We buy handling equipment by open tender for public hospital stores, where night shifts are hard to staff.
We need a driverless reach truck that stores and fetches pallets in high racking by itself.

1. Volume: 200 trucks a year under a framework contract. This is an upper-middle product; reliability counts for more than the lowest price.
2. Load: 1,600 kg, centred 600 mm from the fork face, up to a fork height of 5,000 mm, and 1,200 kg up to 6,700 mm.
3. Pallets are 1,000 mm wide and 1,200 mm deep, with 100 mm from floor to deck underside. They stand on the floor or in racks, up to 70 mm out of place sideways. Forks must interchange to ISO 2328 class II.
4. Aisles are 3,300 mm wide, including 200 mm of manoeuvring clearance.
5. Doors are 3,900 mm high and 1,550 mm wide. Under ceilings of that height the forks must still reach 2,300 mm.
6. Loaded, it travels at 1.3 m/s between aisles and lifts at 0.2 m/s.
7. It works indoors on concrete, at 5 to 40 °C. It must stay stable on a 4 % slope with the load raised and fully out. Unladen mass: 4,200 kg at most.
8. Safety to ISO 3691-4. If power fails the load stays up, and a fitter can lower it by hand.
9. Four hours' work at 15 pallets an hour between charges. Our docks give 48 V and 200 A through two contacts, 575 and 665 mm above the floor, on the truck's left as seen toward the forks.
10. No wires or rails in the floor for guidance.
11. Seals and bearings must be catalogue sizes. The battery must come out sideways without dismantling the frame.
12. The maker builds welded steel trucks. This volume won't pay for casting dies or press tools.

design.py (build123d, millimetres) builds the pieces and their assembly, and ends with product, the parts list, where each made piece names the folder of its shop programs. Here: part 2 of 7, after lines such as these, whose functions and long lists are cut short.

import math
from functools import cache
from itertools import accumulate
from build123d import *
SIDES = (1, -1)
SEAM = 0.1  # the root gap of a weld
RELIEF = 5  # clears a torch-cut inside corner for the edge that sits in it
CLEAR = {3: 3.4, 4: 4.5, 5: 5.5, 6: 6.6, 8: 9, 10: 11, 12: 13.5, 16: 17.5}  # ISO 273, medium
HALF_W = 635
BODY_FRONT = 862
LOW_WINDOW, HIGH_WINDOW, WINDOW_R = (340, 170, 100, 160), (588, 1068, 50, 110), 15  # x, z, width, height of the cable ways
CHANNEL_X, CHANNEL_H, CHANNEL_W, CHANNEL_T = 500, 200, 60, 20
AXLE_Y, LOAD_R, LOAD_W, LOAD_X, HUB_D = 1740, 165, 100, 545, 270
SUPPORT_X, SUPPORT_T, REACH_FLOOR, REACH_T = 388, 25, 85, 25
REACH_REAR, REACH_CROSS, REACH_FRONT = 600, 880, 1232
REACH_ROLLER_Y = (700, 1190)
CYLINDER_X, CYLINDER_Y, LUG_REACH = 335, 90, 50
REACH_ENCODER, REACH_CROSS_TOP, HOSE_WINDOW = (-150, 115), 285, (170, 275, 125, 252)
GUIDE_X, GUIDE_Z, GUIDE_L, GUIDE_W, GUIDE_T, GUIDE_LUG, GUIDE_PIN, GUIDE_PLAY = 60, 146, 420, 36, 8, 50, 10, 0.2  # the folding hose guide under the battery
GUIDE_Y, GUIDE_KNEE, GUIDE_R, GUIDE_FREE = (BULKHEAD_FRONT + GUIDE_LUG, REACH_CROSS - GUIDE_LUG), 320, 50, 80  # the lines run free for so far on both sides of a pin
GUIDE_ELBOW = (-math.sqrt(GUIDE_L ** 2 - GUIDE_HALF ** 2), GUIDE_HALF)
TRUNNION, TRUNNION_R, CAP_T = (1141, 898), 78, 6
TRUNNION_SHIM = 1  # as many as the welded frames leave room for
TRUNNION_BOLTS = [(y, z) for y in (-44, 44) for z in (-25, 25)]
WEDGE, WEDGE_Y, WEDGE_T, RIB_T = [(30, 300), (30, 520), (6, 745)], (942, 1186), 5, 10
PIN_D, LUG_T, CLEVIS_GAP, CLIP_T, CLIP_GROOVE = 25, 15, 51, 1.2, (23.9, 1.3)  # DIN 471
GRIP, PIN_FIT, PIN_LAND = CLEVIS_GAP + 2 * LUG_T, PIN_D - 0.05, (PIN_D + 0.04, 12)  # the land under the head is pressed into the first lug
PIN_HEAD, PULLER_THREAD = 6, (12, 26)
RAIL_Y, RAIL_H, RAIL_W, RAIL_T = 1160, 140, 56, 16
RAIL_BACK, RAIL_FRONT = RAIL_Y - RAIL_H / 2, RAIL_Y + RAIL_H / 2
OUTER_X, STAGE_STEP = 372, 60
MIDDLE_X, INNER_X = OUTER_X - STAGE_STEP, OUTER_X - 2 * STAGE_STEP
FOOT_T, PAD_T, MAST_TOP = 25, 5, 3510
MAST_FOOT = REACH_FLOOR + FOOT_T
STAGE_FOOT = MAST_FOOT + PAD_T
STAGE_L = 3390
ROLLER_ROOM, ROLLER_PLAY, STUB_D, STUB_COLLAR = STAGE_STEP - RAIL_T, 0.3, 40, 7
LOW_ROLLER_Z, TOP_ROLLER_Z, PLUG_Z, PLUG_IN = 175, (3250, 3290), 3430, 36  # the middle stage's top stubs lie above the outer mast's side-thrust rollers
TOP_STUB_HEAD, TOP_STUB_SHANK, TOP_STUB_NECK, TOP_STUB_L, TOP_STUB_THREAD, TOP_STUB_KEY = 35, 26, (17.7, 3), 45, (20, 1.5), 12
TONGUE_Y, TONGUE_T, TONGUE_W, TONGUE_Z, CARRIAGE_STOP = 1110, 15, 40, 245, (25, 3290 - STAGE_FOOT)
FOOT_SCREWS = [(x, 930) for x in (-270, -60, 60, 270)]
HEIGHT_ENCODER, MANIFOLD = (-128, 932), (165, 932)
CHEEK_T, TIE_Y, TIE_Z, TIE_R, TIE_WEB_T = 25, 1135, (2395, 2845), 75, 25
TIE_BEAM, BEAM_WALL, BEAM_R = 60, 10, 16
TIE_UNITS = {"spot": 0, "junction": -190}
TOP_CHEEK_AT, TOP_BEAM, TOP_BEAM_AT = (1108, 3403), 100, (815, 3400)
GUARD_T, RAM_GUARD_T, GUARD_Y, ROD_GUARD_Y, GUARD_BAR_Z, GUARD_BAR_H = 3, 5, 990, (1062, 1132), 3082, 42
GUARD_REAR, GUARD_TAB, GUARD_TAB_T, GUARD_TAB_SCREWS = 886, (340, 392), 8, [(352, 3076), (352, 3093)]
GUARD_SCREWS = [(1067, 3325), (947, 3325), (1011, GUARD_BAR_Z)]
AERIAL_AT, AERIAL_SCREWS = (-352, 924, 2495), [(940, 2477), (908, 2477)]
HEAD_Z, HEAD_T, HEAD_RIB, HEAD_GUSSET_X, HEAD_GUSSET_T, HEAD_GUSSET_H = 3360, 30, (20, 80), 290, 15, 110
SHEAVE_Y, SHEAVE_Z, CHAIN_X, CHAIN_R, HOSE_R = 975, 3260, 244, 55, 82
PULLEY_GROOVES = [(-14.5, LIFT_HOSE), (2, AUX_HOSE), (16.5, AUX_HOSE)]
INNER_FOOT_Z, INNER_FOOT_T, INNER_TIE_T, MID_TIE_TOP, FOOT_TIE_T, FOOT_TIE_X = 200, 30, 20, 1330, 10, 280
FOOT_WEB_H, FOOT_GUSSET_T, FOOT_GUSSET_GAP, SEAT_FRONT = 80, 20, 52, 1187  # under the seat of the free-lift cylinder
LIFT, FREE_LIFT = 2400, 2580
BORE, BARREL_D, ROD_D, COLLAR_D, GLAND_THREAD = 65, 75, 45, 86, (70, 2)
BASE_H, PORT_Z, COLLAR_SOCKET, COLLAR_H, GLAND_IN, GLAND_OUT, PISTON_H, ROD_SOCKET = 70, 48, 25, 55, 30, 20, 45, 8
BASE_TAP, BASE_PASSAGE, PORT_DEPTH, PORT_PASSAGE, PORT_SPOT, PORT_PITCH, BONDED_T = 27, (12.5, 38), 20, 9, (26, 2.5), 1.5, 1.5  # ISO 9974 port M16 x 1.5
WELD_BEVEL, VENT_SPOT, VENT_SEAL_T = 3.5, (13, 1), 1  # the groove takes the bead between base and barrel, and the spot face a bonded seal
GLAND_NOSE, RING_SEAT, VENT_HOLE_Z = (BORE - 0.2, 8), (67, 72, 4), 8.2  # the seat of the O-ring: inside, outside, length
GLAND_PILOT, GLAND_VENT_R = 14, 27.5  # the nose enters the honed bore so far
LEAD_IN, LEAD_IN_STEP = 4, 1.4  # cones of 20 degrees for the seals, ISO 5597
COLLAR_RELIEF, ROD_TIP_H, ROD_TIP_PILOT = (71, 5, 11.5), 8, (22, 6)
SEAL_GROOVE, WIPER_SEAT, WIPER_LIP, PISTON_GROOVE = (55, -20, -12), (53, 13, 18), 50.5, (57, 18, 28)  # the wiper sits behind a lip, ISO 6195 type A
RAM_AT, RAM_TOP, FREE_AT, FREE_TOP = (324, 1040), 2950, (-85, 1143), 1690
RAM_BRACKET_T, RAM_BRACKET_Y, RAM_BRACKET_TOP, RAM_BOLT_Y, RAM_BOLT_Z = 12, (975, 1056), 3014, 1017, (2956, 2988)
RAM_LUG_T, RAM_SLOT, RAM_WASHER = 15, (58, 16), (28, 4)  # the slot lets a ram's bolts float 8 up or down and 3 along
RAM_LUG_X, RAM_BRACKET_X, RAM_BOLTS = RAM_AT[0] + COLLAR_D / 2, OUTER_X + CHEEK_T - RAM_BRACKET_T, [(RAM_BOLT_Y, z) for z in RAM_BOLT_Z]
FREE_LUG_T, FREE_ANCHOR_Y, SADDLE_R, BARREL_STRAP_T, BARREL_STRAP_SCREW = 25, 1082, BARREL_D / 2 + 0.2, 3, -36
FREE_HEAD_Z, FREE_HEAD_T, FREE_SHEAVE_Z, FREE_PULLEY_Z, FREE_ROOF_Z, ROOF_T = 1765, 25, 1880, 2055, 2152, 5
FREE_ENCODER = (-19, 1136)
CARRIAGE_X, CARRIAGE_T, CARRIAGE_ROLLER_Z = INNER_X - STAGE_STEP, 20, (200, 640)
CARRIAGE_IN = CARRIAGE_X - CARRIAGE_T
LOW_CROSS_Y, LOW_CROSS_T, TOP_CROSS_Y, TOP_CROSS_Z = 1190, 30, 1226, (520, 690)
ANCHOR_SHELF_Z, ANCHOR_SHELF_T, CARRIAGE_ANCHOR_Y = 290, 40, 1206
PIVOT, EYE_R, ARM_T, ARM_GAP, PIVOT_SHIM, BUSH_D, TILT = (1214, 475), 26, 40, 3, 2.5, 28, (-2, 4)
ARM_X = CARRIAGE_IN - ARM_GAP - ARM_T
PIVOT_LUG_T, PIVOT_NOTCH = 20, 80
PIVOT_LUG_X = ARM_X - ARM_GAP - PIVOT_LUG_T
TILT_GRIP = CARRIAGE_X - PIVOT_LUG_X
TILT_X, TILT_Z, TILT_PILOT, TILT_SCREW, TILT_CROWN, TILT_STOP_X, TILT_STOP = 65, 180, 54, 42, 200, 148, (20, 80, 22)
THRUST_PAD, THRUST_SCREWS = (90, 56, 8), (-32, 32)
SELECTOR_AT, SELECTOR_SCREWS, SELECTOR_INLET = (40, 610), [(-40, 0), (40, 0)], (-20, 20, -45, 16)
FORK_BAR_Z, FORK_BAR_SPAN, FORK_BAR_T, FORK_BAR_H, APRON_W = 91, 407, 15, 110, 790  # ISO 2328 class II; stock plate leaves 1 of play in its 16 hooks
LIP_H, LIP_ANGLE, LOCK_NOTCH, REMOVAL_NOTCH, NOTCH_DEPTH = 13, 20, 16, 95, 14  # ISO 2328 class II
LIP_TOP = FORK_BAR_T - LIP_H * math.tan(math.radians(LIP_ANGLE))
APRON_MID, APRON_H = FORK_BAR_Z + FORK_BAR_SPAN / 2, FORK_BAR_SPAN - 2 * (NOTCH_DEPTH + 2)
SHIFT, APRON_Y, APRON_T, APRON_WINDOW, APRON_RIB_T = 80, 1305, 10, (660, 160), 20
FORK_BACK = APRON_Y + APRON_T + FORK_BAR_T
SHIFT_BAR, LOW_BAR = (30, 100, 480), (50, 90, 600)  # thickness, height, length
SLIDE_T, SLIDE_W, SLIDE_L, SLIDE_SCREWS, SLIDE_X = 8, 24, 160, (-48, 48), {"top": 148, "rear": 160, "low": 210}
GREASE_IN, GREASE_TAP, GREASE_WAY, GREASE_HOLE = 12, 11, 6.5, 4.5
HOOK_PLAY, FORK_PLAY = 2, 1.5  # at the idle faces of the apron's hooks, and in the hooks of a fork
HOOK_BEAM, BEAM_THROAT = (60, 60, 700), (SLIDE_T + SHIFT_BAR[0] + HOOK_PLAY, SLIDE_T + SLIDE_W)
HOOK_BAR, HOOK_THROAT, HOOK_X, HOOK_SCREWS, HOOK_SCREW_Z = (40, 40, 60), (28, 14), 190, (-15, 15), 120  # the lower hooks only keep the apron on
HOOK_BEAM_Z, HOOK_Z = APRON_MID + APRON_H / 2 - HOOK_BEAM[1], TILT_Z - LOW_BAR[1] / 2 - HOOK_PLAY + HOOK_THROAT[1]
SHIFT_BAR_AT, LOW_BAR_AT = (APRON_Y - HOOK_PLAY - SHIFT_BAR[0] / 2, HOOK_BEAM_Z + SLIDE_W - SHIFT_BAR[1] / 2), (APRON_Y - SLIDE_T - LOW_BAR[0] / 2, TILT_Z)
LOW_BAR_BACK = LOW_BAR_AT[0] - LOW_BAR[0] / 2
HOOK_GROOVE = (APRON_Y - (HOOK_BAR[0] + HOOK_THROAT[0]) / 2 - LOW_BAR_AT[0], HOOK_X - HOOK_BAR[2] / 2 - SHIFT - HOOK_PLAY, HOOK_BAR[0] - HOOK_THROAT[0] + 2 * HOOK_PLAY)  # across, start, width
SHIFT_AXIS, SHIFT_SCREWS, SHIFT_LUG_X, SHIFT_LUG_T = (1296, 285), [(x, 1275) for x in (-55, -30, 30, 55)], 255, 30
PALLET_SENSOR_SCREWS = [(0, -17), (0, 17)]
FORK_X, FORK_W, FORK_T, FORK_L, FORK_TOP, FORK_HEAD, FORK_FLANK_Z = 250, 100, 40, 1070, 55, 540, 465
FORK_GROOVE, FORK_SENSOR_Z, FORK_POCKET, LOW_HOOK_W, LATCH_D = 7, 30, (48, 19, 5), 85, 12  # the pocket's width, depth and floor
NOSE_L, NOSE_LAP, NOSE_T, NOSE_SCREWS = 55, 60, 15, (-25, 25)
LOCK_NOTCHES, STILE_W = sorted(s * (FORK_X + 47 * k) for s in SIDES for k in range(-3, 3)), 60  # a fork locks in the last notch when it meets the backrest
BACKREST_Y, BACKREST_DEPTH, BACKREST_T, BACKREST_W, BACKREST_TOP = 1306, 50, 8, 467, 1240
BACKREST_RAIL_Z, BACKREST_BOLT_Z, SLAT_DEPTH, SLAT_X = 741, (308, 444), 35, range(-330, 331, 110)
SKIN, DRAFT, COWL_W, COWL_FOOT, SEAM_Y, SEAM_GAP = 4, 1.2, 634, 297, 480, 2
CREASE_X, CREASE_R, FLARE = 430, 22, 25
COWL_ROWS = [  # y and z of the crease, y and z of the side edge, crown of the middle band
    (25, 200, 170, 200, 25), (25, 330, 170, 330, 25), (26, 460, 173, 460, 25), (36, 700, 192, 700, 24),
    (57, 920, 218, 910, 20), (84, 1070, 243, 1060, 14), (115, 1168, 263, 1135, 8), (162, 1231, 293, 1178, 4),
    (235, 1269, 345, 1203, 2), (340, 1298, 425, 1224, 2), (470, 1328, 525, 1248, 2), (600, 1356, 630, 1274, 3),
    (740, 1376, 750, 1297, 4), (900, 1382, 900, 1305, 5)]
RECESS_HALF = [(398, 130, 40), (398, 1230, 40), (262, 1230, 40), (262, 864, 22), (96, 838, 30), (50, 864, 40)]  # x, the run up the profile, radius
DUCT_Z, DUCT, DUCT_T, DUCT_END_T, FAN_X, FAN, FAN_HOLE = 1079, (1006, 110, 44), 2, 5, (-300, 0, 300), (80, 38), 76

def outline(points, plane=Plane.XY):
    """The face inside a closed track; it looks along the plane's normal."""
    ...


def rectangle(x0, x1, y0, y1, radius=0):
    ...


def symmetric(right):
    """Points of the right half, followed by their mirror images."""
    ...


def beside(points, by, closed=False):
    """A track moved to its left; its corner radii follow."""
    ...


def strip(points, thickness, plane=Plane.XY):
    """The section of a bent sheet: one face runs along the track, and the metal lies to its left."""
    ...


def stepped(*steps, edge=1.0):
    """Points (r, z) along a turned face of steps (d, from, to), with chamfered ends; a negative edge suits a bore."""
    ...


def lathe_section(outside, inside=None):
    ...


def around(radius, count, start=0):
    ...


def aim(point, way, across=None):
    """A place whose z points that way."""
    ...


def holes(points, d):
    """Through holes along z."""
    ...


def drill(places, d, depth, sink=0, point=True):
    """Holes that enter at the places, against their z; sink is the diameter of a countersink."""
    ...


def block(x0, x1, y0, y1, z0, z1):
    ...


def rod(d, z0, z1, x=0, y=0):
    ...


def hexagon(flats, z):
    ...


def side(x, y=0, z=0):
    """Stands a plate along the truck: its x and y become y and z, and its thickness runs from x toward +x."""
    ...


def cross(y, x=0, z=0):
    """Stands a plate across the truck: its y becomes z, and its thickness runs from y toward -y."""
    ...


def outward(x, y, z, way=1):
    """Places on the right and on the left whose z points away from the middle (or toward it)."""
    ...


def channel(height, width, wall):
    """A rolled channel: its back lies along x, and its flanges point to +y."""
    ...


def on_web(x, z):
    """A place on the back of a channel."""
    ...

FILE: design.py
def make_duct_end():
    with BuildPart() as part:
        extrude(outline(rectangle(0, DUCT[2], -DUCT[1] / 2, DUCT[1] / 2, 2)), DUCT_END_T)
    return part.part


# ---- Reach carriage

def make_mast_support():
    y, z = TRUNNION
    with BuildPart() as part:
        with BuildSketch():
            add(outline([(REACH_REAR, REACH_FLOOR), (REACH_FRONT, REACH_FLOOR), (REACH_FRONT, 250, 20), (1214, 290, 20), (y + 54, z - 60), (y, z), (y - 30, z + 60), (935, z + 56, 35),
                         (921, 310, 30), (BODY_FRONT + 8, 290, 10), (BODY_FRONT + 8, 250, 8), (REACH_REAR, 250, 20)]))
            with Locations(TRUNNION):
                Circle(TRUNNION_R)
        extrude(amount=SUPPORT_T)
        holes([(y + a, z + b) for a, b in TRUNNION_BOLTS], CLEAR[12])
        holes([(a, LOAD_R) for a in REACH_ROLLER_Y], STUB_D)
    return part.part


def make_support_wedge():
    with BuildPart() as part:
        extrude(strip([WEDGE[0], (*WEDGE[1], 8 + WEDGE_T), WEDGE[2]], WEDGE_T), WEDGE_Y[1] - WEDGE_Y[0])
    return part.part


def make_support_rib():
    with BuildPart() as part:
        extrude(outline([(0, WEDGE[0][1]), *WEDGE, (0, WEDGE[2][1])]), RIB_T)
    return part.part


def make_reach_floor():
    with BuildPart() as part:
        extrude(outline(rectangle(-SUPPORT_X - SUPPORT_T, SUPPORT_X + SUPPORT_T, REACH_CROSS, REACH_FRONT)), REACH_T)
        holes(FOOT_SCREWS, 16)
        holes([(s * RAM_AT[0], RAM_AT[1]) for s in SIDES], 40)
    return part.part


def make_reach_cross_plate():
    with BuildPart() as part:
        extrude(outline(rectangle(-SUPPORT_X, SUPPORT_X, REACH_FLOOR, REACH_CROSS_TOP)), REACH_T)
        extrude(outline(rectangle(*HOSE_WINDOW, WINDOW_R)), REACH_T, mode=Mode.SUBTRACT)
    return part.part


def make_guide_lug():
    with BuildPart() as part:
        with BuildSketch():
            Circle(GUIDE_W / 2)
            add(outline(symmetric([(GUIDE_W * 0.75, -GUIDE_LUG), (GUIDE_W / 2, 0)])))
        extrude(amount=GUIDE_T)
        holes([(0, 0)], GUIDE_PIN + GUIDE_PLAY)
    return part.part


def make_guide_arm():
    with BuildPart() as part:
        with BuildSketch():
            add(strip(beside([(0, 0), (-GUIDE_KNEE, 0, GUIDE_R), GUIDE_ELBOW], -GUIDE_W / 2), GUIDE_W))
            with Locations((0, 0), GUIDE_ELBOW):
                Circle(GUIDE_W / 2 + 2)
        extrude(amount=GUIDE_T)
        holes([(0, 0), GUIDE_ELBOW], GUIDE_PIN + GUIDE_PLAY)
    return part.part


def make_reach_rear_tie():
    with BuildPart() as part:
        extrude(outline(rectangle(-SUPPORT_X - SUPPORT_T, SUPPORT_X + SUPPORT_T, 0, 90)), REACH_T)
    return part.part


def lug(reach, width):
    """A clevis plate: the pin at the origin, and the welded foot at y = -reach."""
    with BuildPart() as part:
        with BuildSketch():
            Circle(EYE_R)
            add(outline(symmetric([(width / 2, -reach), (EYE_R, 0)])))
        extrude(amount=LUG_T)
        holes([(0, 0)], PIN_D)
    return part.part


def make_cylinder_lug():
    return lug(LUG_REACH, 70)


def pin(grip, head=PIN_HEAD):
    """Its head lies below z = 0, and the groove for a DIN 471 circlip follows the grip."""
    end = grip + 0.2 + CLIP_GROOVE[1]
    with BuildPart() as part:
        revolve(lathe_section(stepped((34, -head, 0), (PIN_LAND[0], 0, PIN_LAND[1]), (PIN_FIT, PIN_LAND[1], grip + 0.2), (CLIP_GROOVE[0], grip + 0.2, end), (PIN_FIT, end, grip + 7))))
    return part.part


def make_pivot_pin():
    """A puller's spindle screws into its head."""
    with BuildPart() as part:
        add(pin(GRIP))
        drill([Pos(0, 0, -PIN_HEAD) * Rot(180, 0, 0)], *PULLER_THREAD)
    return part.part


def make_tilt_pin():  # its low head passes the inner rail
    return pin(TILT_GRIP, 2)


def make_sheave_pin():
    return pin(2 * GRIP - LUG_T)


def stub(collar):
    with BuildPart() as part:
        revolve(lathe_section(stepped((STUB_D - 0.2, -RAIL_T, 0), (58, 0, collar), (45.02, collar, collar + 26))))
    return part.part


REACH_COLLAR = CHANNEL_X - CHANNEL_T - SUPPORT_X - SUPPORT_T - ROLLER_ROOM + STUB_COLLAR


def make_roller_stub():
    """In a rail its end is welded and ground flush with the web, on which the next stage's side-thrust roller runs."""
    return stub(STUB_COLLAR)


def make_reach_stub():
    return stub(REACH_COLLAR)


def make_top_roller_stub():
    """It goes in from outside once the stages are nested: its shank fits the rail's web and the roller's hub, and its thread draws the hub against the web."""
    shank, (neck, relief), thread = PIN_D - 0.02, TOP_STUB_NECK, TOP_STUB_THREAD[0]
    start, cone, rim = TOP_STUB_SHANK + relief, (TOP_STUB_HEAD - shank) / 2, TOP_STUB_HEAD / 2 - 1
    with BuildPart() as part:
        revolve(lathe_section([(rim - 0.3, 0), (rim, 0.3), (rim, 1), (shank / 2, cone),
                               *stepped((shank, cone, TOP_STUB_SHANK), (neck, TOP_STUB_SHANK, start), (thread, start, TOP_STUB_L))[2:]]))
        drill([Rot(180, 0, 0)], TOP_STUB_KEY + 0.2, TOP_STUB_KEY + 1)
        extrude(hexagon(TOP_STUB_KEY, 0), TOP_STUB_KEY - 2, mode=Mode.SUBTRACT)
    return part.part


def make_trunnion_cap():
    with BuildPart() as part:
        add(rod(2 * TRUNNION_R, 0, CAP_T))
        holes(TRUNNION_BOLTS, CLEAR[12])
    return part.part


def make_trunnion_pad():
    with BuildPart() as part:
        add(rod(2 * TRUNNION_R - 16, 0, SUPPORT_X - OUTER_X - TRUNNION_SHIM))
        holes(TRUNNION_BOLTS, 12)
    return part.part


def make_trunnion_shim():
    with BuildPart() as part:
        add(rod(2 * TRUNNION_R - 16, 0, TRUNNION_SHIM))
        holes(TRUNNION_BOLTS, CLEAR[12])
    return part.part


# ---- Mast

def rail(foot, length, top_roller_z, low_roller):
    with BuildPart() as part:
        extrude(channel(RAIL_H, RAIL_W, RAIL_T), length)
        if top_roller_z:
            drill([on_web(0, top_roller_z - foot)], PIN_D, RAIL_T + 1, sink=TOP_STUB_HEAD)
            drill(outward(RAIL_H / 2, PLUG_IN, PLUG_Z - foot), 16, RAIL_T + 1)
        if low_roller:
            drill([on_web(0, LOW_ROLLER_Z - foot)], STUB_D, RAIL_T + 1)
    return part.part


def make_outer_rail():
    return rail(MAST_FOOT, MAST_TOP - MAST_FOOT, TOP_ROLLER_Z[0], False)


def make_middle_rail():
    return rail(STAGE_FOOT, STAGE_L, TOP_ROLLER_Z[1], True)


def make_inner_rail():
    with BuildPart() as part:
        add(rail(STAGE_FOOT, STAGE_L, None, True))
        drill([on_web(*CARRIAGE_STOP)], 12, RAIL_T + 1)
    return part.part


def make_rail_tongue():  # the outer flange of a moving rail, on which the top roller bears
    with BuildPart() as part:
        with BuildSketch():
            Rectangle(TONGUE_W, TONGUE_T)
        extrude(amount=STAGE_FOOT + STAGE_L - TONGUE_Z)
    return part.part


ENCODER_SCREWS = (-44, 44)


def make_mast_foot():
    with BuildPart() as part:
        extrude(outline(rectangle(-OUTER_X - 8, OUTER_X + 8, REACH_CROSS + REACH_T + 5, RAIL_FRONT, 5)), FOOT_T)
        holes(FOOT_SCREWS + [(s * RAM_AT[0], RAM_AT[1]) for s in SIDES], CLEAR[16])
        holes([(at[0] + x, at[1]) for at in (HEIGHT_ENCODER, MANIFOLD) for x in ENCODER_SCREWS], 5)
    return part.part


def make_stage_stop():
    with BuildPart() as part:
        extrude(outline(rectangle(-68, 68, -60, 60, 5)), PAD_T)
    return part.part


def make_ram_guard():
    with BuildPart() as part:
        with BuildSketch():
            Rectangle(RAM_GUARD_T, RAIL_BACK - GUARD_Y)
        extrude(amount=TIE_Z[1] - TIE_R - MAST_FOOT)
    return part.part


def make_rod_guard():
    with BuildPart() as part:
        with BuildSketch():
            Rectangle(RAM_GUARD_T, ROD_GUARD_Y[1] - ROD_GUARD_Y[0])
        extrude(amount=GUARD_BAR_Z - GUARD_BAR_H / 2 - TIE_Z[1] - TIE_R)
    return part.part


def make_tie_cheek():
    with BuildPart() as part:
        with BuildSketch():
            Circle(TIE_R)
            add(outline([(0, TIE_R), (-232, TIE_R, 25), (-330, -15, 30), (-300, -TIE_R, 25), (0, -TIE_R)]))
        extrude(amount=CHEEK_T)
    return part.part


def make_aerial_cheek():
    middle, top = AERIAL_AT[1] - TIE_Y, AERIAL_AT[2] - TIE_Z[0] - 7
    with BuildPart() as part:
        add(make_tie_cheek())
        extrude(outline(rectangle(middle - 34, middle + 34, 0, top, 6)), CHEEK_T)
        holes([(y - TIE_Y, z - TIE_Z[0]) for y, z in AERIAL_SCREWS], 6)
    return part.part


def make_top_cheek():
    y, z = TOP_CHEEK_AT
    with BuildPart() as part:
        with BuildSketch():
            Circle(100)
            add(outline([(0, 100), (-272, 100, 25), (-378, 12, 40), (-372, -85, 40), (-320, -112, 25), (-225, -100), (0, -100)]))
        extrude(amount=CHEEK_T)
        holes([(21, 67)], 22)  # for the crane's hook
        holes([(a - y, b - z) for a, b in GUARD_SCREWS[:2]], 6)
    return part.part


def beam(size):
    """A square tube between the cheeks, along z, with a vent."""
    with BuildPart() as part:
        with BuildSketch():
            RectangleRounded(size, size, BEAM_R)
            RectangleRounded(size - 2 * BEAM_WALL, size - 2 * BEAM_WALL, BEAM_R - BEAM_WALL, mode=Mode.SUBTRACT)
        extrude(amount=OUTER_X, both=True)
        drill([aim((-size / 2, 0, 0), (-1, 0, 0))], 5.5, 11)
    return part.part


def make_top_beam():
    return beam(TOP_BEAM)


def make_tie_beam():
    return beam(TIE_BEAM)


TIE_UNIT_SCREWS = (-38, 38)


def make_sensor_beam():
    with BuildPart() as part:
        add(beam(TIE_BEAM))
        drill([aim((0, TIE_BEAM / 2, x + a), (0, 1, 0)) for x in TIE_UNITS.values() for a in TIE_UNIT_SCREWS], 5, 11)
    return part.part


def make_tie_web():
    """The flat underside of a tie. It takes the chain anchors, and is welded along both sides of the beam's lower corner."""
    with BuildPart() as part:
        extrude(outline(symmetric([(OUTER_X, 845), (OUTER_X, GUARD_Y - 2), (292, GUARD_Y - 2), (292, 952, 15), (222, 952, 15), (205, 897, 20)])), TIE_WEB_T)
        holes([(s * CHAIN_X, SHEAVE_Y - CHAIN_R) for s in SIDES], CLEAR[16])
    return part.part


def make_guard_bar():
    rear, half = GUARD_REAR + GUARD_T + GUARD_TAB_T, GUARD_BAR_H / 2
    with BuildPart() as part:
        extrude(outline([(rear, -half), (1201, -half, 12), (1201, half, 12), (rear, half)]), CHEEK_T)
        holes([(GUARD_SCREWS[2][0], 0)], 6)
    return part.part


def make_guard_tab():
    """Welded across the rear end of a guard bar, it holds the flange of the sheave guard."""
    with BuildPart() as part:
        extrude(outline(rectangle(*GUARD_TAB, -GUARD_BAR_H / 2, GUARD_BAR_H / 2, 2)), GUARD_TAB_T)
        holes([(x, z - GUARD_BAR_Z) for x, z in GUARD_TAB_SCREWS], 6)
    return part.part


def make_sheave_guard():
    """For the right side, drawn on the outer face of the cheek."""
    face = OUTER_X + CHEEK_T
    with BuildPart() as part:
        extrude(strip([(GUARD_TAB[0] - face, GUARD_REAR), (GUARD_T, GUARD_REAR, 3.5 + GUARD_T), (GUARD_T, 1123)], GUARD_T, Plane.XY.offset(GUARD_BAR_Z - 16)), 275)
        add([block(-60, x, GUARD_REAR - 6, GUARD_REAR + 19, z, MAST_TOP) for x, z in ((-38, GUARD_BAR_Z + GUARD_BAR_H / 2), (10, TOP_CHEEK_AT[1] - 112))], mode=Mode.SUBTRACT)
        drill([side(GUARD_T, *p) for p in GUARD_SCREWS] + [cross(GUARD_REAR, x - face, z) for x, z in GUARD_TAB_SCREWS], CLEAR[6], GUARD_T)
    return part.part


def make_left_sheave_guard():
    with BuildPart() as part:
        add(make_sheave_guard().mirror(Plane.YZ))
    return part.part

def make_aerial_bracket():
    x, y, z = AERIAL_AT
    face = -OUTER_X - CHEEK_T - GUARD_T - x
    with BuildPart() as part:
        extrude(strip([(24, 0), (face, 0, 3.5 + GUARD_T), (face, -28)], GUARD_T, Plane.XZ), 33, both=True)
        holes([(0, 0)], CLEAR[16])
        drill([aim((face, a - y, b - z), (-1, 0, 0)) for a, b in AERIAL_SCREWS], CLEAR[6], GUARD_T)
    return part.part


def make_middle_foot_tie():
    with BuildPart() as part:
        extrude(strip([(-FOOT_TIE_X, RAIL_BACK), (-FOOT_TIE_X, 975, 26), (FOOT_TIE_X, 975, 26), (FOOT_TIE_X, RAIL_BACK)], FOOT_TIE_T), 90)
    return part.part


def make_middle_head():
    with BuildPart() as part:
        extrude(outline(symmetric([(OUTER_X - 4, 920, 40), (OUTER_X - 4, RAIL_BACK - 6, 5), (MIDDLE_X, RAIL_BACK - 6), (MIDDLE_X, RAIL_BACK), (INNER_X + 6, RAIL_BACK),
                                   (INNER_X + 6, 1045, 12), (170, 1045, 60), (90, 1005, 120)])), HEAD_T)
        holes([(s * RAM_AT[0], RAM_AT[1]) for s in SIDES], CLEAR[16])
    return part.part


def make_middle_head_rib():
    """It stands on the head over the sheaves, and carries their pull across to the rams. A key reaches the wear plugs through its holes."""
    half = HEAD_GUSSET_X + HEAD_GUSSET_T
    with BuildPart() as part:
        extrude(outline(rectangle(-half, half, 0, HEAD_RIB[1])), HEAD_RIB[0])
        holes([(s * (MIDDLE_X - PLUG_IN), PLUG_Z - HEAD_Z - HEAD_T) for s in SIDES], CLEAR[12])
    return part.part


def make_middle_head_gusset():
    """It leads the twist of the head into the web of the rail."""
    rear = SHEAVE_Y + HEAD_RIB[0] / 2
    with BuildPart() as part:
        extrude(outline([(rear, 0), (RAIL_BACK, 0), (RAIL_BACK, HEAD_GUSSET_H), (RAIL_BACK - 25, HEAD_GUSSET_H, 20), (rear, HEAD_RIB[1])]), HEAD_GUSSET_T)
    return part.part


def make_sheave_lug():
    return lug(HEAD_Z - SHEAVE_Z, 100)


def make_hose_pulley():
    grooves = [p for z, d in PULLEY_GROOVES for r in [d / 2 + 0.5] for p in ((HOSE_R + 4, z - r), (HOSE_R - r, z - r), (HOSE_R - r, z + r), (HOSE_R + 4, z + r))]
    half = CLEVIS_GAP / 2 - 0.5
    with BuildPart() as part:
        revolve(lathe_section([(HOSE_R + 4, -half), *grooves, (HOSE_R + 4, half)], stepped((PIN_D + 0.2, -half, half), edge=-1)))
    return part.part


def make_inner_foot_tie():
    half, rear, left = FOOT_TIE_X - FOOT_TIE_T - 4, SHEAVE_Y + CHAIN_R - 30, FREE_AT[0] - 54
    with BuildPart() as part:
        extrude(outline([(-half, rear, 20), (half, rear, 20), (half, RAIL_BACK - 6), (INNER_X, RAIL_BACK - 6), (INNER_X, RAIL_BACK), (4, RAIL_BACK, 10), (4, SEAT_FRONT, 10),
                         (left, SEAT_FRONT, 10), (left, RAIL_BACK, 20), (-INNER_X, RAIL_BACK), (-INNER_X, RAIL_BACK - 6), (-half, RAIL_BACK - 6)]), INNER_FOOT_T)
        holes([FREE_AT] + [(s * CHAIN_X, SHEAVE_Y + CHAIN_R) for s in SIDES], CLEAR[16])
        holes([(FREE_ENCODER[0], FREE_ENCODER[1] + a) for a in ENCODER_SCREWS], 5)
    return part.part


def make_foot_tie_web():
    """It stands on edge under the inner foot tie, and laps the backs of both rails."""
    with BuildPart() as part:
        extrude(outline(rectangle(-INNER_X, INNER_X, -FOOT_WEB_H, 0)), INNER_FOOT_T)
    return part.part


def make_foot_tie_gusset():
    """Two of them prop the seat of the free-lift cylinder against the web."""
    with BuildPart() as part:
        extrude(outline([(RAIL_BACK, 0), (RAIL_BACK, -FOOT_WEB_H), (RAIL_BACK + 20, -FOOT_WEB_H, 20), (SEAT_FRONT - 8, -15, 10), (SEAT_FRONT - 8, 0)]), FOOT_GUSSET_T)
    return part.part


def make_inner_mid_tie():
    x, half = FREE_AT[0], INNER_X - 10
    with BuildPart() as part:
        extrude(outline([(-half, -150), (half, -150), (half, 0), (x + 28, 0), (x + 28, -82, 12), (x - 28, -82, 12), (x - 28, 0), (-half, 0)]), INNER_TIE_T)
    return part.part


def make_inner_top_tie():
    with BuildPart() as part:
        extrude(outline(rectangle(10 - INNER_X, INNER_X - 10, -50, 0)), INNER_TIE_T)
    return part.part


# ---- Lift cylinders

def barrel(length):
    """Honed tube."""
    with BuildPart() as part:
        with BuildSketch():
            Circle(BARREL_D / 2)
            Circle(BORE / 2, mode=Mode.SUBTRACT)
        extrude(amount=length)
    return part.part


def piston_rod(length):
    """Ground and chromed bar."""
    with BuildPart() as part:
        with BuildSketch():
            Circle(ROD_D / 2)
        extrude(amount=length)
        drill([Rot(180, 0, 0)], 16, 36)
        drill([Pos(0, 0, length)], 16, 54)
        drill([Pos(0, 0, length)], *ROD_TIP_PILOT)
    return part.part


def make_rod_tip():
    """Pressed into the top of a rod, it leads the gland's seal and wiper on."""
    pilot, depth = ROD_TIP_PILOT
    with BuildPart() as part:
        revolve(lathe_section([*stepped((pilot + 0.1, 1 - depth, 0))[:2], (pilot / 2 + 0.05, 0), (ROD_D / 2, 0), (ROD_D / 2, ROD_TIP_H - LEAD_IN), (ROD_D / 2 - LEAD_IN_STEP, ROD_TIP_H)],
                              stepped((CLEAR[16], 1 - depth, ROD_TIP_H), edge=-0.5)))
    return part.part


FREE_FOOT = INNER_FOOT_Z + INNER_FOOT_T
RAM_PISTON, FREE_PISTON = (top - GLAND_PILOT - stroke - PISTON_H for top, stroke in ((RAM_TOP, LIFT), (FREE_TOP, FREE_LIFT / 2)))


def make_ram_barrel():
    return barrel(RAM_TOP - MAST_FOOT - BASE_H)


def make_free_lift_barrel():
    return barrel(FREE_TOP - FREE_FOOT - BASE_H)


def make_ram_rod():
    return piston_rod(HEAD_Z - ROD_TIP_H - RAM_PISTON - PISTON_H + ROD_SOCKET)


def make_free_lift_rod():
    return piston_rod(FREE_HEAD_Z - ROD_TIP_H - FREE_PISTON - PISTON_H + ROD_SOCKET)


PORT = cross(-BARREL_D / 2, 0, PORT_Z)
VENT_HOLE = cross(-COLLAR_D / 2, 0, VENT_HOLE_Z)
GLAND_VENTS = [  # place, diameter, depth: they lead the air past the gland's nose to the collar's cross hole
    (Pos(0, -GLAND_VENT_R, -GLAND_IN - GLAND_PILOT) * Rot(180, 0, 0), 3.5, GLAND_PILOT + 5), (cross(-GLAND_NOSE[0] / 2, 0, 3 - GLAND_IN), 2.5, BORE / 2 - GLAND_VENT_R)]


def make_cylinder_base():
    body = stepped((BARREL_D, 0, BASE_H), (BORE - 0.3, BASE_H, BASE_H + 8))
    with BuildPart() as part:
        revolve(lathe_section([*body[:2], (BARREL_D / 2, BASE_H - WELD_BEVEL), (BARREL_D / 2 - WELD_BEVEL, BASE_H), *body[3:]]))
        drill([Rot(180, 0, 0)], 16, BASE_TAP)
        drill([Pos(0, 0, BASE_H + 8)], *BASE_PASSAGE)
        drill([PORT], *PORT_SPOT, point=False)
        drill([PORT], 16, PORT_DEPTH)
        drill([PORT], PORT_PASSAGE, BARREL_D / 2)
    return part.part


def make_cylinder_collar():
    """Welded on the barrel's mouth, which lies at z = 0, over a mandrel that centres it on the bore. Its cone squeezes the piston's seal
    down to the bore. Its cross hole opens into the thread's relief, and bleeds a ram or lets the room above a piston breathe."""
    top, (_, seat, length), (_, low, high) = COLLAR_H - COLLAR_SOCKET, RING_SEAT, COLLAR_RELIEF
    with BuildPart() as part:
        revolve(lathe_section(stepped((COLLAR_D, -COLLAR_SOCKET, top)),
                              stepped((BARREL_D + 0.3, -COLLAR_SOCKET, 0), (BORE, 0, low), COLLAR_RELIEF, (GLAND_THREAD[0], high, top - length), (seat, top - length, top), edge=-1)))
        revolve(lathe_section([(BORE / 2, low - LEAD_IN), (BORE / 2 + LEAD_IN_STEP, low)]), mode=Mode.SUBTRACT)
        drill([VENT_HOLE], *VENT_SPOT, point=False)
        drill([VENT_HOLE], 6, 10)
    return part.part


def make_gland():
    """Its nose centres it in the barrel. It is screwed into the collar, on which its flange seats at z = 0."""
    (_, low, high), (_, seat, lip), guide = SEAL_GROOVE, WIPER_SEAT, ROD_D + 0.1
    nose, tip, start, (neck, _, length) = GLAND_NOSE[0], -GLAND_IN - GLAND_PILOT, GLAND_NOSE[1] - GLAND_IN, RING_SEAT
    with BuildPart() as part:
        revolve(lathe_section(stepped((nose, tip, start), (GLAND_THREAD[0], start, -length), (neck, -length, 0), (COLLAR_D, 0, GLAND_OUT), edge=1.5),
                              stepped((guide, tip, low), SEAL_GROOVE, (guide, high, seat), WIPER_SEAT, (WIPER_LIP, lip, GLAND_OUT), edge=-0.5)))
        drill([Pos(*p, GLAND_OUT) for p in around(35, 2, 90)], 6.5, 8)  # for a pin spanner
        for place, d, depth in GLAND_VENTS:
            drill([place], d, depth)
    return part.part


PISTON_BORE = stepped((CLEAR[16], 0, PISTON_H - ROD_SOCKET), (ROD_D + 0.1, PISTON_H - ROD_SOCKET, PISTON_H), edge=-0.5)


def make_piston():
    d, low, high = PISTON_GROOVE
    with BuildPart() as part:
        revolve(lathe_section(stepped((BORE - 0.2, 0, low), (d, low, high), (BORE - 0.2, high, PISTON_H)), PISTON_BORE))
    return part.part


def make_ram_guide():
    """It guides and stops a ram's rod, and lets the oil through."""
    with BuildPart() as part:
        revolve(lathe_section(stepped((BORE - 0.2, 0, PISTON_H)), PISTON_BORE))
        holes(around((BORE + ROD_D) / 4, 4, 45), 6.2)
    return part.part


def make_ram_lug():
    """Welded to the outer side of the collar, clear of the honed tube and the gland."""
    (rear, neck), front = (RAM_BOLT_Y + s * 13 for s in SIDES[::-1]), RAM_AT[1] + 10
    foot, collar, top = RAM_TOP - COLLAR_SOCKET + 7, RAM_TOP + COLLAR_H - COLLAR_SOCKET, RAM_BOLT_Z[1] + 15
    with BuildPart() as part:
        extrude(outline([(rear, foot, 5), (front, foot), (front, collar - 10), (neck, collar - 3, 5), (neck, top, 8), (rear, top, 8)]), RAM_LUG_T)
        holes(RAM_BOLTS, 10)
    return part.part


def make_ram_shim():
    with BuildPart() as part:
        extrude(outline(rectangle(RAM_BOLT_Y - 17, RAM_BOLT_Y + 17, RAM_BOLT_Z[0] - 15, RAM_BOLT_Z[1] + 15, 4)), RAM_BRACKET_X - RAM_LUG_X - RAM_LUG_T)
        holes(RAM_BOLTS, CLEAR[10])
    return part.part


def make_ram_bracket():
    """It stands on the cheek of the middle tie."""
    (rear, front), foot = RAM_BRACKET_Y, TIE_Z[1] + TIE_R
    with BuildPart() as part:
        with BuildSketch():
            add(outline([(rear, foot), (front, foot), (front, RAM_BRACKET_TOP, 8), (rear, RAM_BRACKET_TOP, 8)]))
            with Locations((RAM_BOLT_Y, sum(RAM_BOLT_Z) / 2)):
                SlotOverall(*RAM_SLOT, rotation=90, mode=Mode.SUBTRACT)
        extrude(amount=RAM_BRACKET_T)
    return part.part


def make_free_lift_lug():
    """Welded on the inner mast's tie: it anchors the chain, and the barrel lies in its saddle."""
    with BuildPart() as part:
        with BuildSketch():
            add(outline(symmetric([(62, -79, 6), (62, -49, 4), (SADDLE_R, -49, 3), (SADDLE_R, -20)])))
            Circle(SADDLE_R, mode=Mode.SUBTRACT)
        extrude(amount=FREE_LUG_T)
        holes([(0, FREE_ANCHOR_Y - FREE_AT[1])], CLEAR[16])
        drill(outward(SADDLE_R, BARREL_STRAP_SCREW, FREE_LUG_T / 2), 6, 13)
    return part.part


def make_barrel_strap():
    outer, end = SADDLE_R + BARREL_STRAP_T, BARREL_STRAP_SCREW - 9
    with BuildPart() as part:
        with BuildSketch():
            for radius, mode in ((outer, Mode.ADD), (SADDLE_R, Mode.SUBTRACT)):
                Circle(radius, mode=mode)
                add(outline(rectangle(-radius, radius, end, 0)), mode=mode)
        extrude(amount=FREE_LUG_T)
        drill(outward(outer, BARREL_STRAP_SCREW, FREE_LUG_T / 2), CLEAR[6], BARREL_STRAP_T)
    return part.part


def make_head_block():
    with BuildPart() as part:
        extrude(outline(rectangle(-CLEVIS_GAP / 2, CLEVIS_GAP / 2, -35, 35)), FREE_HEAD_T)
        holes([(0, 0)], CLEAR[16])
    return part.part


def make_head_plate():
    with BuildPart() as part:
        extrude(outline(symmetric([(35, 0), (62, 80, 20), (62, 165, 20), (35, 200, 20), (35, FREE_ROOF_Z - FREE_HEAD_Z)])), LUG_T)
        holes([(0, z - FREE_HEAD_Z) for z in (FREE_SHEAVE_Z, FREE_PULLEY_Z)], PIN_D)
    return part.part


def make_head_roof():
    with BuildPart() as part:
        extrude(strip([(-HOSE_R, -15), (-42, 0, 8), (42, 0, 8), (HOSE_R, -15)], ROOF_T, Plane.YZ), GRIP / 2 + 6, both=True)
    return part.part


# ---- Fork carriage, tilt frame and apron

def make_roller_plate():
    (y, z), front = PIVOT, TOP_CROSS_Y + CARRIAGE_T
    with BuildPart() as part:
        extrude(outline([(1105, STAGE_FOOT, 10), (RAIL_FRONT, STAGE_FOOT, 10), (RAIL_FRONT, z - 50, 20), (y + EYE_R, z - 25, 20), (y + EYE_R, z + 25, 20), (front, z + 55, 10),
                         (front, 720, 10), (1105, 720, 10)]), CARRIAGE_T)
        holes([(RAIL_Y, a) for a in CARRIAGE_ROLLER_Z], STUB_D)
        holes([PIVOT], PIN_D)
    return part.part


TILT_SCREWS = [(x * TILT_SCREW, y * TILT_SCREW) for x in SIDES for y in SIDES]


def make_lower_cross_plate():
    """With the anchor shelf welded along its top as a flange, it takes the push of the tilt cylinder. The notch is for the nuts of the chain anchor."""
    with BuildPart() as part:
        with BuildSketch():
            add(outline(rectangle(-CARRIAGE_IN, CARRIAGE_IN, STAGE_FOOT + 3, ANCHOR_SHELF_Z)))
            with Locations((FREE_AT[0], ANCHOR_SHELF_Z)):
                RectangleRounded(84, 130, 25, mode=Mode.SUBTRACT)
        extrude(amount=LOW_CROSS_T)
        holes([(TILT_X, TILT_Z)], TILT_PILOT + 2)
        holes([(TILT_STOP_X, TILT_Z - 1)], TILT_STOP[0] + 4.5)
        holes([(TILT_X + x, TILT_Z + z) for x, z in TILT_SCREWS], 12)
    return part.part


def make_upper_cross_plate():
    left, right, low, high = SELECTOR_INLET
    with BuildPart() as part:
        with BuildSketch():
            add(outline(rectangle(-CARRIAGE_IN, CARRIAGE_IN, *TOP_CROSS_Z)))
            with Locations(SELECTOR_AT):
                add(outline(rectangle(left - 4, right + 4, low - 4, high + 4, 6)), mode=Mode.SUBTRACT)
            with Locations(*[(s * (PIVOT_LUG_X + PIVOT_LUG_T / 2), TOP_CROSS_Z[0]) for s in SIDES]):
                RectangleRounded(PIVOT_LUG_T + 3, 2 * PIVOT_NOTCH, 1.5, mode=Mode.SUBTRACT)
        extrude(amount=CARRIAGE_T)
        holes([(SELECTOR_AT[0] + x, SELECTOR_AT[1] + z) for x, z in SELECTOR_SCREWS], 10)
    return part.part


def make_anchor_shelf():
    front = LOW_CROSS_Y + LOW_CROSS_T
    with BuildPart() as part:
        extrude(outline(symmetric([(CARRIAGE_IN, LOW_CROSS_Y), (CARRIAGE_IN, front), (ARM_X - 5, front, 15), (ARM_X - 25, front + 16, 15)])), ANCHOR_SHELF_T)
        holes([(FREE_AT[0], CARRIAGE_ANCHOR_Y)], CLEAR[16])
    return part.part


def make_pivot_lug():
    """Welded into a notch of the upper cross plate; the apron lifts off in front of its neck."""
    y, z = PIVOT
    back, foot = TOP_CROSS_Y - y, TOP_CROSS_Z[0] - z
    front, top = back + CARRIAGE_T, foot + PIVOT_NOTCH
    with BuildPart() as part:
        with BuildSketch():
            Circle(EYE_R)
            add(outline([(-EYE_R, 0), (EYE_R, 0), (EYE_R, foot, 10), (front + 22, foot + 14, 10), (front + 10, top), (back, top), (back - 18, foot + 15, 20), (-EYE_R, 22, 20)]))
        extrude(amount=PIVOT_LUG_T)
        holes([(0, 0)], PIN_D)
    return part.part


def make_tilt_arm():
    """It hangs behind the hook beam, carries the upper shift bar on its front, and stands on the lower one."""
    y, z = PIVOT
    bar, step, heel, foot = SHIFT_BAR_AT[0] - SHIFT_BAR[0] / 2 - y, HOOK_BEAM_Z - 9 - z, LOW_BAR_BACK - y, TILT_Z + LOW_BAR[1] / 2 - z
    with BuildPart() as part:
        with BuildSketch():
            Circle(EYE_R)
            add(outline([(EYE_R, 0), (EYE_R, step, 14), (bar, step), (bar, foot + 30, 20), (heel + 43, foot), (heel, foot), (18, foot + 25, 20), (14, -138, 20), (-34, -80, 30), (-EYE_R, 0)]))
        extrude(amount=ARM_T)
        holes([(0, 0)], BUSH_D)
    return part.part


UPPER_PADS = [*(aim(((SLIDE_W - SHIFT_BAR[0]) / 2, SHIFT_BAR[1] / 2, s * SLIDE_X["top"]), (0, 1, 0), (0, 0, 1)) for s in SIDES),
              *(aim((-SHIFT_BAR[0] / 2, (SHIFT_BAR[1] - SLIDE_W) / 2, s * SLIDE_X["rear"]), (-1, 0, 0), (0, 0, 1)) for s in SIDES)]
LOWER_PADS = [aim((LOW_BAR[0] / 2, 0, s * SLIDE_X["low"]), (1, 0, 0), (0, 0, 1)) for s in SIDES]
LOWER_NIPPLES = [aim((LOW_BAR[0] / 2 - GREASE_IN, LOW_BAR[1] / 2, s * SLIDE_X["low"]), (0, 1, 0)) for s in SIDES]
UPPER_NIPPLES = [aim((6 - BEAM_THROAT[0], HOOK_BEAM[1], s * SLIDE_X["rear"]), (0, 1, 0)) for s in SIDES]
THRUST_SEAT, TILT_STOP_SEAT = (aim((-LOW_BAR[0] / 2, 0, x), (-1, 0, 0), (0, 0, 1)) for x in (TILT_X, TILT_STOP_X))


def under_low_bar(x, y):
    return aim((y, -LOW_BAR[1] / 2, x), (0, -1, 0), (0, 0, 1))


def make_shift_bar():
    """Along z. The load bears on its top, +y, and on its back, -x."""
    with BuildPart() as part:
        Box(*SHIFT_BAR)
        drill([p * Pos(x, 0) for p in UPPER_PADS for x in SLIDE_SCREWS], 5, 13)
    return part.part


def make_lower_shift_bar():
    """Along z. The apron bears on its front, +x, and the tilt cylinder on its back; the lower hooks run in the grooves of its underside."""
    across, start, width = HOOK_GROOVE
    with BuildPart() as part:
        Box(*LOW_BAR)
        with BuildSketch(*[Plane(under_low_bar(s * LOW_BAR[2] / 2, across)) for s in SIDES]):
            SlotCenterToCenter(LOW_BAR[2] - 2 * start, width)
        extrude(amount=-HOOK_THROAT[1], mode=Mode.SUBTRACT)
        drill([*(p * Pos(x, 0) for p in LOWER_PADS for x in SLIDE_SCREWS), *(under_low_bar(*p) for p in PALLET_SENSOR_SCREWS)], 5, 13)
        drill([THRUST_SEAT * Pos(x, 0) for x in THRUST_SCREWS], 8, 16)
        drill([TILT_STOP_SEAT], 16, TILT_STOP[2] + 7)
        drill([under_low_bar(x, y - LOW_BAR_AT[0]) for x, y in SHIFT_SCREWS], CLEAR[12], LOW_BAR[1])
        drill(LOWER_NIPPLES, 8, GREASE_TAP)
        drill(LOWER_NIPPLES, GREASE_WAY, LOW_BAR[1] / 2 + 3)
        drill(LOWER_PADS, GREASE_HOLE, GREASE_IN)
    return part.part


def make_slide_pad():
    with BuildPart() as part:
        with BuildSketch():
            Rectangle(SLIDE_L, SLIDE_W)
        extrude(amount=SLIDE_T)
        drill([Pos(x, 0, SLIDE_T) for x in SLIDE_SCREWS], CLEAR[5], SLIDE_T, sink=13.2)
        holes([(0, 0)], GREASE_HOLE)
    return part.part


def make_thrust_pad():
    with BuildPart() as part:
        with BuildSketch():
            RectangleRounded(*THRUST_PAD[:2], 5)
        extrude(amount=THRUST_PAD[2])
        drill([Pos(x, 0, THRUST_PAD[2]) for x in THRUST_SCREWS], CLEAR[8], THRUST_PAD[2], sink=18)
    return part.part


HOOK_BOLTS = [(s * HOOK_X + x, HOOK_SCREW_Z - APRON_MID) for s in SIDES for x in HOOK_SCREWS]


def make_apron_frame():
    with BuildPart() as part:
        with BuildSketch():
            Rectangle(APRON_W, APRON_H)
            RectangleRounded(*APRON_WINDOW, 10, mode=Mode.SUBTRACT)
        extrude(amount=APRON_T)
        holes(HOOK_BOLTS, CLEAR[12])
    return part.part


def make_apron_rib():
    """It closes an end of the hook beam, and leads the beam's twist down the apron."""
    (depth, top, _), foot = HOOK_BEAM, TILT_Z + LOW_BAR[1] / 2 + 8 - HOOK_BEAM_Z
    with BuildPart() as part:
        extrude(outline([(0, top), (-depth, top), (-depth, -20, 30), (-8, foot), (0, foot)]), APRON_RIB_T)
    return part.part


FORK_BAR_OFF = (FORK_BAR_SPAN - FORK_BAR_H) / 2


def fork_bar(notches, width):
    """Its +y edge is the ISO 2328 class II lip, and its face lies on z = 0."""
    edge = FORK_BAR_H / 2
    with BuildPart() as part:
        with BuildSketch():
            Rectangle(APRON_W, FORK_BAR_H)
            with Locations(*[(x, edge) for x in notches]):
                RectangleRounded(width, 2 * NOTCH_DEPTH, 2, mode=Mode.SUBTRACT)
        extrude(amount=FORK_BAR_T)
        extrude(outline([(edge, LIP_TOP), (edge, FORK_BAR_T), (edge - LIP_H, FORK_BAR_T)], Plane.YZ), APRON_W / 2, both=True, mode=Mode.SUBTRACT)
    return part.part


def make_fork_bar():
    with BuildPart() as part:
        add(fork_bar(LOCK_NOTCHES, LOCK_NOTCH))
        drill([aim((s * APRON_W / 2, BACKREST_BOLT_Z[1] - APRON_MID - FORK_BAR_OFF, FORK_BAR_T / 2), (s, 0, 0)) for s in SIDES], 10, 24)
    return part.part


def make_lower_fork_bar():
    """A fork's lower hook swings out through the notch in its middle."""
    with BuildPart() as part:
        add(fork_bar([0], REMOVAL_NOTCH))
        drill([aim((x, -z - FORK_BAR_OFF, 0), (0, 0, -1)) for x, z in HOOK_BOLTS], CLEAR[12], FORK_BAR_T, sink=26.9)
    return part.part


def make_apron_stile():
    half = FORK_BAR_OFF - FORK_BAR_H / 2
    with BuildPart() as part:
        with BuildSketch():
            Rectangle(STILE_W, FORK_BAR_T)
        extrude(amount=half, both=True)
        drill([aim((STILE_W / 2, 0, BACKREST_BOLT_Z[0] - APRON_MID), (1, 0, 0))], 10, 24)
    return part.part


def make_shift_lug():
    """Welded between the fork bars, and into the window of the apron frame."""
    half, window, axis = FORK_BAR_OFF - FORK_BAR_H / 2, APRON_WINDOW[1] / 2 - SEAM, SHIFT_AXIS[1] - APRON_MID
    rear, back, front = (y - SHIFT_AXIS[0] for y in (APRON_Y, APRON_Y + APRON_T, FORK_BACK))
    upper, lower = ([(front, s * half), (back, s * half), (back, s * window), (rear, s * window), (rear, axis + s * 45, 10), (-20, axis + s * 20, 8)] for s in SIDES)
    with BuildPart() as part:
        extrude(outline([*upper, *lower[::-1]]), SHIFT_LUG_T)
        holes([(0, axis)], CLEAR[16] + 1)
        holes([(back, s * window) for s in SIDES], RELIEF + 1.5)
    return part.part


def hook(bar, throat):
    """A bar along z that lies against the apron with x = 0; its lip ends at y = 0."""
    (width, height, length), (gap, lip) = bar, throat
    with BuildPart() as part:
        extrude(outline(rectangle(-width, 0, 0, height)), length / 2, both=True)
        extrude(outline(rectangle(-gap, 0, 0, lip)), length / 2, both=True, mode=Mode.SUBTRACT)
    return part.part


def make_hook_beam():
    with BuildPart() as part:
        add(hook(HOOK_BEAM, BEAM_THROAT))
        drill(UPPER_NIPPLES, 8, HOOK_BEAM[1] - BEAM_THROAT[1])  # the grease runs along the corner between the pads
    return part.part


def make_shift_hook():
    with BuildPart() as part:
        add(hook(HOOK_BAR, HOOK_THROAT))
        drill([aim((0, HOOK_Z - HOOK_SCREW_Z, x), (1, 0, 0)) for x in HOOK_SCREWS], 12, 30)
    return part.part


FORK_END = FORK_T + FORK_L - NOSE_L
FORK_SENSOR_SCREWS, FORK_SENSOR_SEAT, LATCH_DEPTH = (-14, 14), FORK_END - FORK_POCKET[1], FORK_HEAD - FORK_BAR_Z - FORK_BAR_SPAN
FORK_WAY = [(FORK_T / 2, FORK_HEAD), (FORK_T / 2, FORK_SENSOR_Z, 40), (FORK_SENSOR_SEAT + 6, FORK_SENSOR_Z)]
FORK_FLANK = aim((FORK_T / 2, FORK_FLANK_Z, 0), (0, 0, -1))  # a screw closes the tapped hole for a lead's clip
FORK_TAPS = [  # place, thread, depth
    (aim((-FORK_BAR_T / 2, FORK_HEAD, FORK_W / 2), (0, 1, 0)), 16, LATCH_DEPTH),
    *((aim((FORK_END - NOSE_LAP / 2, FORK_TOP - NOSE_T, FORK_W / 2 + x), (0, 1, 0)), 8, FORK_T - NOSE_T) for x in NOSE_SCREWS),
    *((aim((FORK_SENSOR_SEAT, FORK_SENSOR_Z, FORK_W / 2 + x), (1, 0, 0)), 4, 12) for x in FORK_SENSOR_SCREWS), (FORK_FLANK, 6, 14)]

def make_fork():
    """A fork maker's sensor fork with the hooks of ISO 2328 class II, drawn from the back of its shank as it hangs under load."""
    under, top, low, lap = FORK_TOP - FORK_T, FORK_BAR_Z + FORK_BAR_SPAN, FORK_BAR_Z - FORK_PLAY, FORK_TOP - NOSE_T
    back, (width, _, floor), seat = -FORK_BAR_T - 14, FORK_POCKET, FORK_SENSOR_SEAT
    with BuildPart() as part:
        extrude(outline([(0, under, 35), (FORK_END, under, 3), (FORK_END, lap), (FORK_END - NOSE_LAP, lap), (FORK_END - NOSE_LAP, FORK_TOP), (FORK_T, FORK_TOP, 22), (FORK_T, FORK_HEAD, 25),
                         (back, FORK_HEAD, 6), (back, top - LIP_H, 3), (-FORK_BAR_T, top - LIP_H), (-LIP_TOP, top), (FORK_PLAY, top), (0, FORK_BAR_Z + FORK_BAR_H)]), FORK_W)
        extrude(outline([(0, low), (-LIP_TOP - FORK_PLAY, low), (-FORK_BAR_T - FORK_PLAY, low + LIP_H), (back, low + LIP_H, 3), (back, low - 28, 6), (0, low - 28)],
                        Plane.XY.offset(FORK_W / 2)), LOW_HOOK_W / 2, both=True)
        # The sensor lies in a pocket under the nose, and its lead is potted in a groove along the neutral line of one flank
        add(block(seat, FORK_END, under + floor, lap, (FORK_W - width) / 2, (FORK_W + width) / 2), mode=Mode.SUBTRACT)
        extrude(strip(beside(FORK_WAY, -FORK_GROOVE / 2), FORK_GROOVE, Plane.XY.offset(FORK_W)), -FORK_GROOVE, mode=Mode.SUBTRACT)
        extrude(outline([(seat - 14, FORK_W), (seat + 2, FORK_W - 18), (seat + 2, FORK_W / 2), (seat + 10, FORK_W / 2), (seat + 10, FORK_W)], Plane.XZ.offset(-FORK_SENSOR_Z)),
                FORK_GROOVE / 2, both=True, mode=Mode.SUBTRACT)
        for place, d, depth in FORK_TAPS:
            drill([place], d, depth, point=False)
        drill([FORK_TAPS[0][0]], LATCH_D + 1, LATCH_DEPTH + LIP_H, point=False)
    return part.part


def make_fork_nose():
    with BuildPart() as part:
        extrude(outline(symmetric([(FORK_W / 2, -NOSE_LAP), (FORK_W / 2, 10, 40), (FORK_W / 2 - 20, NOSE_L, 20)])), NOSE_T)
        drill([Pos(x, -NOSE_LAP / 2, NOSE_T) for x in NOSE_SCREWS], CLEAR[8], NOSE_T, sink=18)
    return part.part


BACKREST_LEG = APRON_W / 2 + BACKREST_T / 2
BACKREST = symmetric([(BACKREST_LEG, 280), (BACKREST_LEG, 545, 30), (BACKREST_W - BACKREST_T / 2, 650, 30), (BACKREST_W - BACKREST_T / 2, BACKREST_TOP - BACKREST_T / 2, 90)])
BACKREST_BOLT_Y = FORK_BACK - FORK_BAR_T / 2


def make_backrest_hoop():
    with BuildPart() as part:
        extrude(strip(beside(BACKREST, -BACKREST_T / 2), BACKREST_T), BACKREST_DEPTH / 2, both=True)
        drill([p for z in BACKREST_BOLT_Z for p in outward(APRON_W / 2 + BACKREST_T, z, BACKREST_Y + BACKREST_DEPTH / 2 - BACKREST_BOLT_Y)], CLEAR[10], BACKREST_T)
    return part.part


def make_backrest_rail():
    with BuildPart() as part:
        with BuildSketch():
            Rectangle(BACKREST_DEPTH, BACKREST_T)
        extrude(amount=BACKREST_W - BACKREST_T, both=True)
    return part.part


def make_backrest_slat():
    with BuildPart() as part:
        with BuildSketch():
            Rectangle(BACKREST_T, SLAT_DEPTH)
        extrude(amount=BACKREST_TOP - BACKREST_RAIL_Z - 2 * BACKREST_T)
    return part.part


# ---- Cowl and top cover: one sculpted hull, which is built again one skin further in for the inside

RUN = [0, *accumulate((math.dist(a[:2], b[:2]) + math.dist(a[2:4], b[2:4])) / 2 for a, b in zip(COWL_ROWS, COWL_ROWS[1:]))]
GUIDES = [Edge.make_spline([Vector(u * (k == 4), *row[k:k + 2]) for u, row in zip(RUN, COWL_ROWS)], parameters=RUN).geom_adaptor() for k in (0, 2, 4)]
LEAN, RECESS = math.tan(math.radians(DRAFT)), symmetric(RECESS_HALF)


def band(x, u, depth=0):
    """A point of the crowned middle band, u along the profile and depth under the skin."""
    at, along = Vector(GUIDES[0].Value(u)), Vector(GUIDES[0].DN(u, 1)).normalized()
    return at + Vector(x, 0, 0) + Vector(0, -along.Z, along.Y) * (GUIDES[2].Value(u).Y() * (1 - (x / CREASE_X) ** 2) - depth)


def shoulder(x, u):
    """A point of the facet between the crease and the side."""
    crease, edge, share = Vector(GUIDES[0].Value(u)), Vector(GUIDES[1].Value(u)), (abs(x) - CREASE_X) / (HALF_W - CREASE_X)
    return crease + (edge - crease) * share + Vector(x, 0, 0)
